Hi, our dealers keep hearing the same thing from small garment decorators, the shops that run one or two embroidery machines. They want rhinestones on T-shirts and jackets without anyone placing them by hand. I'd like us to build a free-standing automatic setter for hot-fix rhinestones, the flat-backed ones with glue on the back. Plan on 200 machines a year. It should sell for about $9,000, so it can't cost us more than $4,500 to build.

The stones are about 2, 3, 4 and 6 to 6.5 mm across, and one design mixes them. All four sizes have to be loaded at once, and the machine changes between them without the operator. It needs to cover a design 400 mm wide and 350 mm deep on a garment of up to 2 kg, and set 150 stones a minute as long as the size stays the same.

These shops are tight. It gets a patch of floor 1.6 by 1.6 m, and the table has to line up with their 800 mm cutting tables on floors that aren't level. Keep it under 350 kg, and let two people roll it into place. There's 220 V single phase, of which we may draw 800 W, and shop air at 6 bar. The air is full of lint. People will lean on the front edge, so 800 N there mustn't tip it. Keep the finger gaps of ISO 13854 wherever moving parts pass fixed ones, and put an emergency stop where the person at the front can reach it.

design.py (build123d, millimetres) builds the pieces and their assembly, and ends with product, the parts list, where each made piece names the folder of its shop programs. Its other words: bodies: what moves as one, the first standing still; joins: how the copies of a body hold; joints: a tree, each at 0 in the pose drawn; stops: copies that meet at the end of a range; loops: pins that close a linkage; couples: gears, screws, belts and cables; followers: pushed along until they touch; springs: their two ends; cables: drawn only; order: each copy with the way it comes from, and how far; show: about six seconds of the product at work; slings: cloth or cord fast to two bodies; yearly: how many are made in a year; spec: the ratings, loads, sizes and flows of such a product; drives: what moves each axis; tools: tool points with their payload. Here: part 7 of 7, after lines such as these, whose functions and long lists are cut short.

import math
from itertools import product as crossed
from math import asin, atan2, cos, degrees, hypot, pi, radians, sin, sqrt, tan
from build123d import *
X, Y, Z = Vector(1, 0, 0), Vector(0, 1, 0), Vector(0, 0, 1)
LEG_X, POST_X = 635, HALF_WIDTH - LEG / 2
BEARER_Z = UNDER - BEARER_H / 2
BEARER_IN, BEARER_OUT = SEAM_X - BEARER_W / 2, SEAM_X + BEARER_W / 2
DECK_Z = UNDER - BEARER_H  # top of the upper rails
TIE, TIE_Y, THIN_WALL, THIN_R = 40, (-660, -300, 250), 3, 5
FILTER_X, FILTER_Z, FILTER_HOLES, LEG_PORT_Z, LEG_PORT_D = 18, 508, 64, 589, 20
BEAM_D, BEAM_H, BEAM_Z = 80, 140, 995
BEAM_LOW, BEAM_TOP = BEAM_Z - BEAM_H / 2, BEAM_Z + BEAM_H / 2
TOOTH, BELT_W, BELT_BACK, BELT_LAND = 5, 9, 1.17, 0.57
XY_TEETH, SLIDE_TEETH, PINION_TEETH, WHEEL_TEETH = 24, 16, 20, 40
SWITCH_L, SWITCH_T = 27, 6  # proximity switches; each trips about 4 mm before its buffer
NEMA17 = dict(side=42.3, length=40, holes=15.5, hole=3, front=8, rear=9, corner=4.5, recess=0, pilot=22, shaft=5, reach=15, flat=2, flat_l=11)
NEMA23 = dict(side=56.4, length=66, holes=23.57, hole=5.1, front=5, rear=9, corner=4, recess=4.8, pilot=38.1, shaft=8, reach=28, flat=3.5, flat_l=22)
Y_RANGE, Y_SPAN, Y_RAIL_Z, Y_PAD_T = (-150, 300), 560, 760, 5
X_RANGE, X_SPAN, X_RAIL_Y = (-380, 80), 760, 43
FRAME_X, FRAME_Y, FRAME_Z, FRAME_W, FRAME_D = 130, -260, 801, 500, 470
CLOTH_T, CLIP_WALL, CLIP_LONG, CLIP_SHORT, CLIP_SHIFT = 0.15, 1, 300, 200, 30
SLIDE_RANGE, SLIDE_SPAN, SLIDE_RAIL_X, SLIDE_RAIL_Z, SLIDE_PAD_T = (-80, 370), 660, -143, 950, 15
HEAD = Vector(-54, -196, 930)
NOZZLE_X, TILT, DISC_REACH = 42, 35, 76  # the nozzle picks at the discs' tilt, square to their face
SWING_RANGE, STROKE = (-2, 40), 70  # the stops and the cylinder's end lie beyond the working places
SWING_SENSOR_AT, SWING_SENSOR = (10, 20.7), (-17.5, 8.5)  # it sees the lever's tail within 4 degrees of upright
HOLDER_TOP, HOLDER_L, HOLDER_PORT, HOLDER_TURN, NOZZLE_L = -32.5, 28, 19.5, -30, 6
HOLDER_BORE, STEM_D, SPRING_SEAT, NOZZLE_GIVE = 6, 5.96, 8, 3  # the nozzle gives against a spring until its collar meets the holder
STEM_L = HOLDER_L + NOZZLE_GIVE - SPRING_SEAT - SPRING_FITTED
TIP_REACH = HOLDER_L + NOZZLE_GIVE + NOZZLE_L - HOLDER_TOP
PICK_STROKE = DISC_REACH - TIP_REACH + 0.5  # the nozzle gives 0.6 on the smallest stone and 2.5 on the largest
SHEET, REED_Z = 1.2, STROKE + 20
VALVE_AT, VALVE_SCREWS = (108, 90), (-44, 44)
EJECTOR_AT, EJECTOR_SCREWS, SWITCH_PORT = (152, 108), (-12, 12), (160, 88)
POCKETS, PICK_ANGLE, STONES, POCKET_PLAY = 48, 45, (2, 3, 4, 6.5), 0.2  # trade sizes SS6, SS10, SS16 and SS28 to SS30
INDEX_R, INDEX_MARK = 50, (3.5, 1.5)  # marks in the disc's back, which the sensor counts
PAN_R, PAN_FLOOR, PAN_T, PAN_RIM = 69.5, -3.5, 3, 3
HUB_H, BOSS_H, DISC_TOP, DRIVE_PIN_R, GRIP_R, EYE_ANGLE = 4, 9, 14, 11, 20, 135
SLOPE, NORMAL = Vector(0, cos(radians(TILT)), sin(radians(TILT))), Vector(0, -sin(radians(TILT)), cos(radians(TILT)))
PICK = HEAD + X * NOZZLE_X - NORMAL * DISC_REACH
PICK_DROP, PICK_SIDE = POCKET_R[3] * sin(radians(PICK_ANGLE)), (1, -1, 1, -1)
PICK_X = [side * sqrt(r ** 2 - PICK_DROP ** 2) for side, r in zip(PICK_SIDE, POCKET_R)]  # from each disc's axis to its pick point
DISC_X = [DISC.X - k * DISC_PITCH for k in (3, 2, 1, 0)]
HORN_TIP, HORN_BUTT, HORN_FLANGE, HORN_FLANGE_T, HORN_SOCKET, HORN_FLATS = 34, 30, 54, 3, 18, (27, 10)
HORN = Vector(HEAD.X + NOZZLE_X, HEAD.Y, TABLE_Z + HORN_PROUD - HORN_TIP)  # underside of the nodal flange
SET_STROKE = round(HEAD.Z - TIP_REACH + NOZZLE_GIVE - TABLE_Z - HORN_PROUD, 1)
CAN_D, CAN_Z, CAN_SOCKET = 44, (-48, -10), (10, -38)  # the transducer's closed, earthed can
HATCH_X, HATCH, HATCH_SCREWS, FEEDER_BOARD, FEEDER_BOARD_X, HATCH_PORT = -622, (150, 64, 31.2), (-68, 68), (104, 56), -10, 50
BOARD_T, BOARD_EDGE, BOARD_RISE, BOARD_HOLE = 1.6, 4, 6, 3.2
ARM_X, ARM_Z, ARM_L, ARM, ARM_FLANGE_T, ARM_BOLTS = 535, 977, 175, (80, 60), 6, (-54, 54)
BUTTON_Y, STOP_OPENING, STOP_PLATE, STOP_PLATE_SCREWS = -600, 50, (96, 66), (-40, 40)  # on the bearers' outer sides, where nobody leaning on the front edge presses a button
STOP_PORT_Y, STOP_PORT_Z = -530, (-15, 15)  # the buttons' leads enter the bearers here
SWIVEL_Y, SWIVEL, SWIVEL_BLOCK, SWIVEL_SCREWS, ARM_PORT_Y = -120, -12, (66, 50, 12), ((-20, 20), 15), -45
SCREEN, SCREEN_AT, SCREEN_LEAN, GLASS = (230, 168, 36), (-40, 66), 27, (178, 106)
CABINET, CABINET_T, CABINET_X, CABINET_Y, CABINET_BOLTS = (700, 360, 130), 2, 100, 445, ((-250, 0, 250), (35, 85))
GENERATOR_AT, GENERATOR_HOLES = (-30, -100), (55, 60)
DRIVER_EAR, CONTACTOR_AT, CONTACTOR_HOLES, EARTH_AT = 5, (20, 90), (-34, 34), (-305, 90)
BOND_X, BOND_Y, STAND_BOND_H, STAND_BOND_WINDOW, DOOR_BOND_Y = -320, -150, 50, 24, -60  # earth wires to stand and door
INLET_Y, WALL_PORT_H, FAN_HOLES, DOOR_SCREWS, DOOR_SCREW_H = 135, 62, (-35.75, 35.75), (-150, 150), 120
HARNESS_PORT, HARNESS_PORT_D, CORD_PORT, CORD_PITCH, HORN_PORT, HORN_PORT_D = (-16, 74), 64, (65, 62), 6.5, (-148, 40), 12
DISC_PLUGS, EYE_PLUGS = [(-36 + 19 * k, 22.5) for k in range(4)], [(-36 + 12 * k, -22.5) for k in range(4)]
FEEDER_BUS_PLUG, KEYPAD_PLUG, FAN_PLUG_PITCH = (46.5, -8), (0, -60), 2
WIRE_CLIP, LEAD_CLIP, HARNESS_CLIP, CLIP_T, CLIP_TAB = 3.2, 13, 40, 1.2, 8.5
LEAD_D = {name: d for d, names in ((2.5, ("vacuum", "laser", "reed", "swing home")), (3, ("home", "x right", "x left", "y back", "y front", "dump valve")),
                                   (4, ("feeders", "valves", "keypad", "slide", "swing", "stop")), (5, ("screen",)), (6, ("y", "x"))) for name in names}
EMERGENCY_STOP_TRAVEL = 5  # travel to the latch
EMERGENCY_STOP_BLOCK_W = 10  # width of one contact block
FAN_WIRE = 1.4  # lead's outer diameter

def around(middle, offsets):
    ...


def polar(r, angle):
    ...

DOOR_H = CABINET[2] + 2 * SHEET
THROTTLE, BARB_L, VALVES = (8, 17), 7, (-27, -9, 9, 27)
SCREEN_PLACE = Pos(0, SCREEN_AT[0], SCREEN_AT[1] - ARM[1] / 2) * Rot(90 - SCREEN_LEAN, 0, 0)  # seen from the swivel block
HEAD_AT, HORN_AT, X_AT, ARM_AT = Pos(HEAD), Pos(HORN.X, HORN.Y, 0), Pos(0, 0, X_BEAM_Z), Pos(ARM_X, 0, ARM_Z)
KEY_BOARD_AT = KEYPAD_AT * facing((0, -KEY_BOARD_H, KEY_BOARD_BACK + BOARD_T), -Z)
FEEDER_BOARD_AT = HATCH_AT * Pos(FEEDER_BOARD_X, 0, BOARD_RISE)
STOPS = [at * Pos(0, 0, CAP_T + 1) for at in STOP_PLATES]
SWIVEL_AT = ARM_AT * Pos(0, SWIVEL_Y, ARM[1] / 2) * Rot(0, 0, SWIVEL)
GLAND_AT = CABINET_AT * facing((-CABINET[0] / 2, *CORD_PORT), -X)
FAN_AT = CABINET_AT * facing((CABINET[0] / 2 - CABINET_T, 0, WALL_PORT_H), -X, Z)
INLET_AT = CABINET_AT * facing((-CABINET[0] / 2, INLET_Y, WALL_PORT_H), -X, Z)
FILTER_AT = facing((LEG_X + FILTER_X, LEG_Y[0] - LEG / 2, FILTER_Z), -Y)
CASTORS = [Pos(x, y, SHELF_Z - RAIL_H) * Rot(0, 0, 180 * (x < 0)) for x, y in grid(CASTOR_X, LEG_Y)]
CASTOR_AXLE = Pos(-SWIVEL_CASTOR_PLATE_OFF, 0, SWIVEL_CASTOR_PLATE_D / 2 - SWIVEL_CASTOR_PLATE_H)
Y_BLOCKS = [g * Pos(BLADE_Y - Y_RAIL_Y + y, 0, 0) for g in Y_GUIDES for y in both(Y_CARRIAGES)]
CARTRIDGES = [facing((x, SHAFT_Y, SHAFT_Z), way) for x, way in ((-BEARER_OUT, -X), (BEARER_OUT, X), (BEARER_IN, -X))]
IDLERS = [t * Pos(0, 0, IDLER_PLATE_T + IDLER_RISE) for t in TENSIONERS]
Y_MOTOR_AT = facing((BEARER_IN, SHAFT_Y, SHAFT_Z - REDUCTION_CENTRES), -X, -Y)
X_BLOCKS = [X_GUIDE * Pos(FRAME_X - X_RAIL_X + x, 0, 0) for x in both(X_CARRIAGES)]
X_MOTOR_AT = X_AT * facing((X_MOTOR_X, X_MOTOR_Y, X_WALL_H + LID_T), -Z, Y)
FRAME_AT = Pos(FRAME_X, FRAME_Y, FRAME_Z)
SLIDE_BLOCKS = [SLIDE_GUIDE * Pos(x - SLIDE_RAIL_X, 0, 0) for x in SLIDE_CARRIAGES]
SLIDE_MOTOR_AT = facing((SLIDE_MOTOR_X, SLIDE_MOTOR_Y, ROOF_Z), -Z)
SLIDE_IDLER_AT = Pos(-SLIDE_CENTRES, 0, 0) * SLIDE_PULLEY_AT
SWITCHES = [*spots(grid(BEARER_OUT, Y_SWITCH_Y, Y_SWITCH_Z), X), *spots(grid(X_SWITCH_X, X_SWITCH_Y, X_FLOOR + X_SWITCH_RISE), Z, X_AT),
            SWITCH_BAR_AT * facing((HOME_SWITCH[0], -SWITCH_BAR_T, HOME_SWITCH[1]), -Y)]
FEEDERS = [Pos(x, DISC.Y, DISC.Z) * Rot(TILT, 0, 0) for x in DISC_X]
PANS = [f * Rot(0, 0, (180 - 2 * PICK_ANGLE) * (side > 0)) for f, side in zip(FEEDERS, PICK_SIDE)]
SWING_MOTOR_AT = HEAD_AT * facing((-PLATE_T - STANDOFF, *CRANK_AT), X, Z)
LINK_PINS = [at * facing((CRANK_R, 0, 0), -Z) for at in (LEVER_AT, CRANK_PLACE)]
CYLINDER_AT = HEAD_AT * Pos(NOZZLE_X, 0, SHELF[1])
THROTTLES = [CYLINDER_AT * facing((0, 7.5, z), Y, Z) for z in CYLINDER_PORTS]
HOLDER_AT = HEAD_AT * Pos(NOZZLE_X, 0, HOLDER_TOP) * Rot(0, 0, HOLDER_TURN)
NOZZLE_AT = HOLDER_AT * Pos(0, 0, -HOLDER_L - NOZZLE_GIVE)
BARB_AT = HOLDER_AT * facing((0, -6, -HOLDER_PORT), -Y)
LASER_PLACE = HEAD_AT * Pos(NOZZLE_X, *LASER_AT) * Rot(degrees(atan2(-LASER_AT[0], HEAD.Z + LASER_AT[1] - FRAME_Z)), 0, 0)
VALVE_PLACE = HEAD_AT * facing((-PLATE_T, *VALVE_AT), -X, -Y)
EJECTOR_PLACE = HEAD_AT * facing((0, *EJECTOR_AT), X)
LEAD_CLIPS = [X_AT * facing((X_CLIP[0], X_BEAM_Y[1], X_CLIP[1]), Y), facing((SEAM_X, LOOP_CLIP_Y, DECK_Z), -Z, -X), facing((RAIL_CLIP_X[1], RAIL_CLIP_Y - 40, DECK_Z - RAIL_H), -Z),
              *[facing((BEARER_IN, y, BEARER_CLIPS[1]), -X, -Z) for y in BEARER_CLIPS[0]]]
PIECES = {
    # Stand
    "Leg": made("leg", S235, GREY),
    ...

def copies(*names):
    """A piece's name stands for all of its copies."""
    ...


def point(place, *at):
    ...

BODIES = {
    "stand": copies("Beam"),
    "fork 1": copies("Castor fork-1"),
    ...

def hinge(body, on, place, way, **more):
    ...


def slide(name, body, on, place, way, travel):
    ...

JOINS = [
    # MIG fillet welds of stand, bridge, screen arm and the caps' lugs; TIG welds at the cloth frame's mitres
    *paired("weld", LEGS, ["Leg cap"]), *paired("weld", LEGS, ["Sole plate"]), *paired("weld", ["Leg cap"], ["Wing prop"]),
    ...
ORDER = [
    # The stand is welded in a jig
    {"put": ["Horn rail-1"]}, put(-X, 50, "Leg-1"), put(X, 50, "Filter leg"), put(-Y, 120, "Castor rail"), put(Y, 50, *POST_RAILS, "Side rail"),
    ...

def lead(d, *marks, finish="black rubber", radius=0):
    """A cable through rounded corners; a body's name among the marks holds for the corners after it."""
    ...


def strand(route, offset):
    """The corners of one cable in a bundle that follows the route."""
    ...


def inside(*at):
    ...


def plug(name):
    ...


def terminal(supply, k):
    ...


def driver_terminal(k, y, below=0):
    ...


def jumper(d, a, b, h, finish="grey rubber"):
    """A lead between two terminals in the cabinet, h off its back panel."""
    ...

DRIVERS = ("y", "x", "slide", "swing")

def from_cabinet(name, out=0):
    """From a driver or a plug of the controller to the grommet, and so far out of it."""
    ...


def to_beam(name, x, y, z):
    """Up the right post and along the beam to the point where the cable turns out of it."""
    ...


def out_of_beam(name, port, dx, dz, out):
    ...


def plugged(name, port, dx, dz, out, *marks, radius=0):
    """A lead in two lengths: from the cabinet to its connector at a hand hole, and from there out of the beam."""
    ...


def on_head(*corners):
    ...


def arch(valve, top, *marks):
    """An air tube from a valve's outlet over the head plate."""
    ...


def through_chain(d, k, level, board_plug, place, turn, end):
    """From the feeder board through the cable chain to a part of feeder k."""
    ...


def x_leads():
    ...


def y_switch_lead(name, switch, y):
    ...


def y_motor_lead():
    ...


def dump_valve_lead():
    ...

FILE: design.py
def stop_leads():
    """From the cabinet along the right bearer to the right button, and on to the left one behind the front tie, to which the lead is strapped."""
    *start, last = from_cabinet("stop", 30)
    x, y, (low, high) = STOPS[1].position.X - 39, BUTTON_Y + EMERGENCY_STOP_BLOCK_W, around(BEARER_Z, STOP_PORT_Z)
    clip = point(LEAD_CLIPS[3], CLIP_TAB + LEAD_CLIP / 2 + 4.4, 0, CLIP_T + LEAD_CLIP / 2 + 0.1)  # under the horn's lead
    along = [(clip.X, at, clip.Z - drop) for at, drop in ((418, 52), (418, 0), (-20, 0), (-100, 5), (-250, 5), (-360, 0), (-400, 0))]
    link = [(x, y, high), (x, STOP_PORT_Y, high), (BEARER_IN - 50, STOP_PORT_Y, high), (BEARER_IN - 65, TIE_Y[0] + TIE / 2 + 2.5, high)]
    return [lead(LEAD_D["stop"], *start, last, last - Z * 40, (last.X, 418, last.Z - 40), *along, (BEARER_IN - 28, STOP_PORT_Y, low), (x, STOP_PORT_Y, low), (x, y, low)),
            lead(LEAD_D["stop"], *link, *[(-a, b, c) for a, b, c in link[::-1]])]


def to_filter(s):
    """The cord from the cabinet through the leg to the filter's input (s = -1) or output (1)."""
    port, clip = GLAND_AT.position, point(LEAD_CLIPS[2], CLIP_TAB + LEAD_CLIP / 2, 0, CLIP_T + LEAD_CLIP / 2)
    way = [port, port + X * 62, (port.X + 62, 444, port.Z), (port.X + 62, 444, clip.Z), (clip.X, 444, clip.Z), (clip.X, -20, clip.Z), (LEG_X, -80, LEG_PORT_Z), (LEG_X, FILTER_AT.position.Y - 27, LEG_PORT_Z)]
    *run, last = strand(way, (0, s * CORD_PITCH / 2, 0))[1:]
    end = point(FILTER_AT, -21, 36 if s < 0 else -45, 27)
    loop = [last + Y * 4, (end.X - 42, last.Y + 4, last.Z), end - X * 42] if s < 0 else [last - Y * 10, (end.X - 26, last.Y - 10, last.Z - 30), end - X * 26]
    return [*run, *loop, end]


def cabinet_leads():
    contactor, generator = Vector(*CONTACTOR_AT, CABINET_T + 45), Vector(*GENERATOR_AT, CABINET_T + 60)
    (cord, cord_h), (horn_lead, horn_h), mains, fan = CORD_PORT, HORN_PORT, terminal(1, 4), plug("fan")
    switch, low = point(INLET_AT, -4, 17.5, -32), point(LEAD_CLIPS[3], CLIP_TAB + LEAD_CLIP / 2, 0, 6)
    outside, piezo = inside(-CABINET[0] / 2 - 22, horn_lead, horn_h), HORN + (0, CAN_D / 2 - CAN_SOCKET[0], CAN_SOCKET[1] - HORN_BUTT)
    return [
        *[lead(2.6, *[point(INLET_AT, *p) for p in ((7 * s, -15.5, -32), (7 * s, -15.5, -44), (4 * s, 10.5, -44), (4 * s, 10.5, -32))], finish=finish) for s, finish in ((-1, "brown plastic"), (1, "blue plastic"))],
        lead(6, switch, switch - X * 28, inside(-290, cord, cord_h - CORD_PITCH / 2), *to_filter(-1)),
        lead(6, *[inside(*p) for p in (mains, (mains.X, mains.Y, 115), (mains.X, 168, 115), (-318, 168, 115), (-318, cord, 115), (-318, cord, cord_h + CORD_PITCH / 2))], *to_filter(1)),
        jumper(6, terminal(1, 3), contactor + (15, 21), 80, "black rubber"), jumper(6, contactor + (17, -21), terminal(0, 4), 80, "black rubber"),
        jumper(6, contactor + (6, -21), generator + (56, 40), 90, "black rubber"),
        *[jumper(4, terminal(0, -k - 1), driver_terminal(k, -24 - 5 * k), 127 - 4.5 * k, "red rubber") for k in range(4)],
        jumper(4, terminal(1, -3), plug("supply"), 103, "red rubber"),
        *[jumper(3, plug(f"{name} driver"), driver_terminal(k, 20 + 6 * k), 111 + 3.2 * (k % 2)) for k, name in enumerate(DRIVERS)],
        jumper(3, plug("contactor"), contactor + (-15, -21), 108), jumper(3, plug("generator"), generator + (-50, -26), 80),
        *[lead(FAN_WIRE, *[point(FAN_AT, s * FAN_WIRE / 2, y, FAN_WIRE / 2) for y in (-52, -68)],
               *[inside(x, y, WALL_PORT_H + s) for x, y in ((325, -68), (325, -166), (fan.X + FAN_PLUG_PITCH * s, -166), (fan.X + FAN_PLUG_PITCH * s, fan.Y))], inside(*fan + X * FAN_PLUG_PITCH * s), finish=finish)
          for s, finish in ((-1, "red plastic"), (1, "black plastic"))],
        lead(5, inside(generator.X - 67, horn_lead, horn_h), outside, (outside.X, 430, outside.Z), (low.X, 430, DECK_Z - 40), (low.X, 430, low.Z), (low.X, -140, low.Z), piezo + Y * 38, piezo),
    ]


def earth_wires():
    """From the inlet to a stud of its own, and from a second stud to the stand and, with slack, to the door."""
    tag, back, rail, door = 4.5, CABINET_T + 1.3, 1.3 - CABINET[1] / 2, DOOR_H - SHEET - 1.3
    runs = [[point(INLET_AT, 0, -11.5, -32), *[inside(EARTH_AT[0], y, h) for y, h in ((INLET_Y - 11.5, WALL_PORT_H), (INLET_Y - 11.5, back), (EARTH_AT[1] + tag, back))]],
            [inside(BOND_X, y, h) for y, h in ((BOND_Y - tag, back), (rail + 10, back), (rail + 10, STAND_BOND_H - 18), (rail, STAND_BOND_H - tag))],
            [inside(BOND_X, y, h) for y, h in ((BOND_Y + tag, back), (-70, back), (-70, 100), (-165, 100), (-165, door), (DOOR_BOND_Y - tag, door))]]
    return [lead(2.5, *run, finish="#9bb52a plastic") for run in runs]


def bridge_leads():
    slide_cap, swing_cap = point(SLIDE_MOTOR_AT, NEMA23["side"] / 2, 0, -61), point(SWING_MOTOR_AT, 0, -NEMA23["side"] / 2, -61)
    screen, home = SWIVEL_AT * SCREEN_PLACE, point(SWITCHES[4], -SWITCH_L / 2, 0, SWITCH_T / 2)
    keypad, feeders = point(KEY_BOARD_AT, *KEYPAD_PLUG, -3), point(FEEDER_BOARD_AT, *FEEDER_BUS_PLUG, BOARD_T)
    coils, air = point(VALVE_PLACE, -36, 25, 52), point(VALVE_PLACE, VALVE_SCREWS[0], -12, 28)
    vacuum, reed, riser = HEAD + (1, *SWITCH_PORT), point(CYLINDER_AT, -8.4, 0, REED_Z - 14), HATCH_X + HATCH_PORT + 7.5
    return [
        *plugged("slide", "slide motor", 0, 0, 18, slide_cap + (18, 0, -52), slide_cap + X * 16, slide_cap),
        *plugged("swing", "head", -11, 0, 40, swing_cap + Y * 60, swing_cap),
        lead(LEAD_D["screen"], *out_of_beam("screen", "screen", 2, -4, -ARM_PORT_Y), (ARM_X + 2, ARM_PORT_Y, ARM_Z + 52), point(screen, 70, 30, -SCREEN[2] - 34), point(screen, 70, 30, -SCREEN[2])),
        lead(LEAD_D["keypad"], *to_beam("keypad", keypad.X, keypad.Y, 1020), keypad),
        lead(LEAD_D["feeders"], *to_beam("feeders", riser, BEAM_D / 2, 970), (riser, BEAM_D / 2, BEAM_TOP + 27), feeders + (-8, 0, 19.4), feeders),
        *plugged("home", "home", 0, 0, -home.Y, home),
        *plugged("valves", "head", 6, 9, 10, coils + Y * 14, coils),
        *plugged("vacuum", "head", 12, 0, -vacuum.Y, vacuum - X * 25, vacuum),
        *plugged("reed", "head", -1, 12, 14, *on_head((-82, 150, 125), (-60, 50, 125), (16, -10, 125), (22, -10, 25)), "swing arm", reed - Z * 34, reed, radius=20),
        *plugged("laser", "head", -6, 11, 14, *on_head((-87, 150, 125), (-66, 46, 125), (-4, -42, 125), (-6, -46, 85)), point(LASER_PLACE, 0, 0, 34), point(LASER_PLACE, 0, 0, 11), radius=30),
        *plugged("swing home", "head", 3, 4, 14, *on_head((-76, 150, 121), (-54, 56, 121), (4, 40, 121), (4, 40, 60), (20, *SWING_SENSOR_AT), (SWING_SENSOR[1], *SWING_SENSOR_AT)), radius=12),
        lead(8, *out_of_beam("air", "head", 0, -10, -air.Y), air, finish="#3a78c8 plastic"),
    ]


def head_tubes():
    low, high = [point(at, THROTTLE[1], 0, THROTTLE[0]) for at in THROTTLES]
    suction, bend = point(EJECTOR_PLACE, -10, 20, 12), point(BARB_AT, 0, 0, BARB_L + 16)
    return [
        *[arch(k, y - 10, point(EJECTOR_PLACE, 10, y, -24), point(EJECTOR_PLACE, 10, y, -4)) for k, y in enumerate((26, 38))],
        arch(2, 64, high + Z * 78, "swing arm", high), arch(3, 32, low + (-20, 6, 135), "swing arm", low + (-20, 6, 60), low + Z * 20, low),
        lead(4, suction, suction + Z * 52, (bend.X, bend.Y + 20, suction.Z + 45), "plunger", bend, point(BARB_AT, 0, 0, BARB_L), radius=90),
    ]


CABLES = [
    *cabinet_leads(), *stop_leads(), *earth_wires(), *bridge_leads(), *head_tubes(), *x_leads(), y_motor_lead(), dump_valve_lead(),
    y_switch_lead("y front", SWITCHES[0], 420), y_switch_lead("y back", SWITCHES[1], 426),
    *[through_chain(4, k, 1.5, DISC_PLUGS[k], FEEDERS[k], (0, 37 + 4.4 * k, -45), (0, NEMA17["side"] / 2, -45)) for k in range(4)],
    *[through_chain(2.5, k, -2.5, EYE_PLUGS[k], PANS[k], (*polar(INDEX_R, EYE_ANGLE), -31 - 2.7 * k), (*polar(INDEX_R, EYE_ANGLE), PAN_FLOOR - 18)) for k in range(4)],
]


def stone(k, x, y):
    """One stone from disc k: the slide brings the disc while the frame moves, the disc steps on, and the nozzle picks and sets."""
    return [{"move": {"colour": round(PICK.X - DISC_X[k - 1] - PICK_X[k - 1], 2), f"disc {k}": -4 * PICK_SIDE[k - 1] * 360 / POCKETS, "x": x, "y": y}, "seconds": 0.7},
            {"move": {"swing": TILT}, "seconds": 0.2}, {"move": {"plunge": PICK_STROKE}, "seconds": 0.1}, {"move": {"plunge": 0}, "seconds": 0.1},
            {"move": {"swing": 0}, "seconds": 0.2}, {"move": {"plunge": HEAD.Z - TIP_REACH - FRAME_Z - CLOTH_T}, "seconds": 0.2}, {"move": {"plunge": 0}, "seconds": 0.2}]


product = {
    "name": "Single-head four-disc ultrasonic rhinestone setter",
    "yearly": 200,
    "pieces": PIECES,
    "bodies": BODIES,
    "joins": JOINS,
    "joints": [
        slide("y", "gantry", "stand", Y_BLOCKS[2], Y, Y_RANGE),  # in its last 25 mm the front rib lies under the nozzle, and no stone is set
        slide("x", "cloth frame", "gantry", X_BLOCKS[0], X, X_RANGE),
        slide("colour", "carrier", "stand", SLIDE_BLOCKS[0], X, SLIDE_RANGE),  # discs 4 to 1 lie at 0, 66, 302 and 365; it moves only while the swing sensor sees the nozzle upright
        hinge("swing arm", "stand", HEAD_AT, X, name="swing", range=list(SWING_RANGE)),  # it moves only while the reed switch sees the plunger drawn in
        slide("plunge", "plunger", "swing arm", CYLINDER_AT, -Z, (0, SET_STROKE)),  # it ends on the horn with 6.8 of the cylinder's stroke to spare
        slide("nozzle", "nozzle", "plunger", NOZZLE_AT, Z, (0, NOZZLE_GIVE)),
        *[hinge(f"disc {k + 1}", "carrier", at, NORMAL) for k, at in enumerate(FEEDERS)],
        hinge("crank", "stand", SWING_MOTOR_AT, X), hinge("link", "crank", LINK_PINS[1], X),
        hinge("cross shaft", "stand", CARTRIDGES[1], X), hinge("y rotor", "stand", Y_MOTOR_AT, X),
        hinge("left idler", "stand", IDLERS[0], X), hinge("right idler", "stand", IDLERS[1], X),
        hinge("x rotor", "gantry", X_MOTOR_AT, Z), hinge("x idler", "gantry", IDLERS[2], Z),
        hinge("slide rotor", "stand", SLIDE_MOTOR_AT, Z), hinge("slide idler", "stand", SLIDE_IDLER_AT, Z),
        *[hinge(f"fork {k + 1}", "stand", at, Z) for k, at in enumerate(CASTORS)],
        *[hinge(f"wheel {k + 1}", f"fork {k + 1}", at * CASTOR_AXLE, Y) for k, at in enumerate(CASTORS)],
        *[slide(f"{side} stop button", f"{side} stop head", "stand", at, way, (0, EMERGENCY_STOP_TRAVEL)) for side, at, way in zip(("left", "right"), STOPS, (X, -X))],
    ],
    "loops": [{"between": ["link", "swing arm"], "at": list(LINK_PINS[0].position), "axis": list(X)}],
    "couples": [
        *[{"follows": "cross shaft", "drive": "y", "ratio": -360 / (XY_TEETH * TOOTH), "between": [f"Y pulley-{k}", f"Belt clamp-{k}"], "belt": f"Y belt-{k}"} for k in (1, 2)],
        {"follows": "y rotor", "drive": "cross shaft", "between": ["Y pinion-1", "Y wheel-1"], "belt": "Reduction belt-1"},
        {"follows": "left idler", "drive": "cross shaft", "between": ["Idler-1", "Y pulley-1"], "belt": "Y belt-1"},
        {"follows": "right idler", "drive": "cross shaft", "between": ["Idler-2", "Y pulley-2"], "belt": "Y belt-2"},
        {"follows": "x rotor", "drive": "x", "ratio": 360 / (XY_TEETH * TOOTH), "between": ["X pulley-1", "Belt clamp-3"], "belt": "X belt-1"},
        {"follows": "x idler", "drive": "x rotor", "between": ["Idler-3", "X pulley-1"], "belt": "X belt-1"},
        {"follows": "slide rotor", "drive": "colour", "ratio": 360 / (SLIDE_TEETH * TOOTH), "between": ["Slide pulley-1", "Slide belt clamp-1"], "belt": "Slide belt-1"},
        {"follows": "slide idler", "drive": "slide rotor", "between": ["Slide idler-1", "Slide pulley-1"], "belt": "Slide belt-1"},
    ],
    "stops": [
        *[{"joint": "y", "at": Y_RANGE[k], "between": [f"Y carriage-{k + 3}", f"Buffer-{k + 3}"]} for k in (0, 1)],
        *[{"joint": "x", "at": X_RANGE[k], "between": [f"X carriage-{k + 1}", f"Buffer-{k + 5}"]} for k in (0, 1)],
        *[{"joint": "colour", "at": SLIDE_RANGE[k], "between": [f"Slide carriage-{k + 1}", f"Buffer-{k + 7}"]} for k in (0, 1)],
        *[{"joint": "swing", "at": SWING_RANGE[k], "between": ["Swing lever-1", f"Stop screw-{2 - k}"]} for k in (0, 1)],
        {"joint": "plunge", "at": 0, "between": ["Plunge rod-1", "Plunge cylinder-1"]}, {"joint": "plunge", "at": SET_STROKE, "between": ["Nozzle-1", "Horn-1"]},
        {"joint": "nozzle", "at": 0, "between": ["Nozzle-1", "Nozzle screw-1"]}, {"joint": "nozzle", "at": NOZZLE_GIVE, "between": ["Nozzle-1", "Nozzle holder-1"]},
    ],
    "followers": [{"joint": "nozzle", "between": copies("Nozzle", "Horn", *[f"Disc {int(size)} mm" for size in STONES]), "toward": -1}],
    "springs": [{"copy": "Nozzle spring-1", "from": ["nozzle", list(point(NOZZLE_AT, 0, 0, STEM_L))], "to": ["plunger", list(point(HOLDER_AT, 0, 0, -SPRING_SEAT))]}],
    "slings": [["Cable chain-1", "stand", "carrier"]],
    # Rated is half of a stepper's holding torque; the belts limit the peak of Y; the cylinder works at 4 to 5 bar
    "drives": [
        {"joint": "y", "by": ["Y motor-1", "Y motor shaft-1"], "rated": 235, "peak": 320, "speed": 300},
        {"joint": "x", "by": ["X motor-1", "X motor shaft-1"], "rated": 63, "peak": 125, "speed": 300},
        {"joint": "colour", "by": ["Slide motor-1", "Slide motor shaft-1"], "rated": 58, "peak": 115, "speed": 400},
        {"joint": "swing", "by": ["Swing motor-1", "Swing motor shaft-1"], "rated": 0.75, "peak": 1.5, "speed": 800},
        {"joint": "plunge", "by": ["Plunge cylinder-1", "Plunge rod-1"], "rated": 31, "peak": 39, "speed": 1000},
        *[{"joint": f"disc {k}", "by": [f"Disc motor-{k}", f"Disc motor shaft-{k}"], "rated": 0.21, "peak": 0.42, "speed": 180} for k in range(1, 5)],
    ],
    "tools": [{"on": "Nozzle-1", "at": list(point(NOZZLE_AT, 0, 0, -NOZZLE_L)), "payload_kg": 0.001}, {"on": "Frame bar-1", "at": list(FRAME_AT.position), "payload_kg": 2}],
    # Rails
    #   220 V 50 Hz, 3.6 A: 1 mm2 cores from the inlet with switch and 6.3 A fuse to the filter on the leg, then the logic supply and, through the contactor, motor supply and generator; earth goes to its own stud, and stand and door have their own earth wires
    #   48 V, 7.3 A, motor supply: two DM860 drivers (2.2 A each) and two DM542 drivers (1.1 A each)
    #   24 V, 8.8 A, logic supply: controller board, which feeds through a 4 A fuse the fan (0.1 A, behind a 0.5 A fuse of its own), feeder board (1.6 A), screen (0.35 A), keypad, valves, contactor and sensors (0.9 A)
    #   5 V, 0.5 A: a converter on each board, for its logic, the drivers' inputs, the display and the laser
    # Loads, each on a cable of its own
    #   Y and X motors, 5 and 4 A: Frame driver 1 and 2, 4 x 0.75 mm2; X hangs in a loop under the table
    #   slide and swing motors, 2.8 A: Head driver 1 and 2, 4 x 0.34 mm2 through the beam
    #   disc motors, 1.2 A, and disc sensors: four DRV8825 modules and four inputs of the feeder board, through the cable chain
    #   four limit switches, slide home switch, swing sensor, reed switch, vacuum switch: the controller's plugs y front, y back, x left, x right, home, swing home, reed, vacuum
    #   four head valves, dump valve, generator trigger, contactor coil, laser: the controller's transistors, at the plugs of those names
    #   touchscreen, keypad, feeder board: 24 V and RS-485 from the plugs screen, keypad, feeders
    #   stop buttons: the two NC contacts of each, all four in series, carry the 24 V for contactor coil and valves, so either button cuts the motor supply and generator, vents the air and takes power from the feeders
    #   The steppers run open loop from their home switches, and the swing passes its sensor at every stone; there are no brakes or encoders
    # Plugs: on each board, one JST housing has one pin-out
    #   controller: XA 2 stop buttons, XA 4 feeders, XH 2 coils and generator trigger, XH 3 sensors, XH 4 screen and keypad, XH 5 valves, PH 2 laser, PH 3 fan, PH 4 drivers
    #   feeder board: XA 4 supply and bus, XH 3 sensors, XH 4 motors
    "cables": CABLES,
    "order": ORDER,
    "show": [*stone(4, -140, 80), *stone(3, -280, 160), *stone(2, -200, 240), *stone(1, -100, 120), {"move": {"colour": 0, "x": 0, "y": 0}, "seconds": 1}],
    "spec": {"size": [1400, None, None], "grams": 317000, "volts": 220, "watts": 800,
             "flows": [{"of": "air", "bar": 0.8, "in": list(point(NOZZLE_AT, 0, 0, 1 - NOZZLE_L)), "out": list(point(BARB_AT, 0, 0, BARB_L - 1)), "bore": 1}]},
}
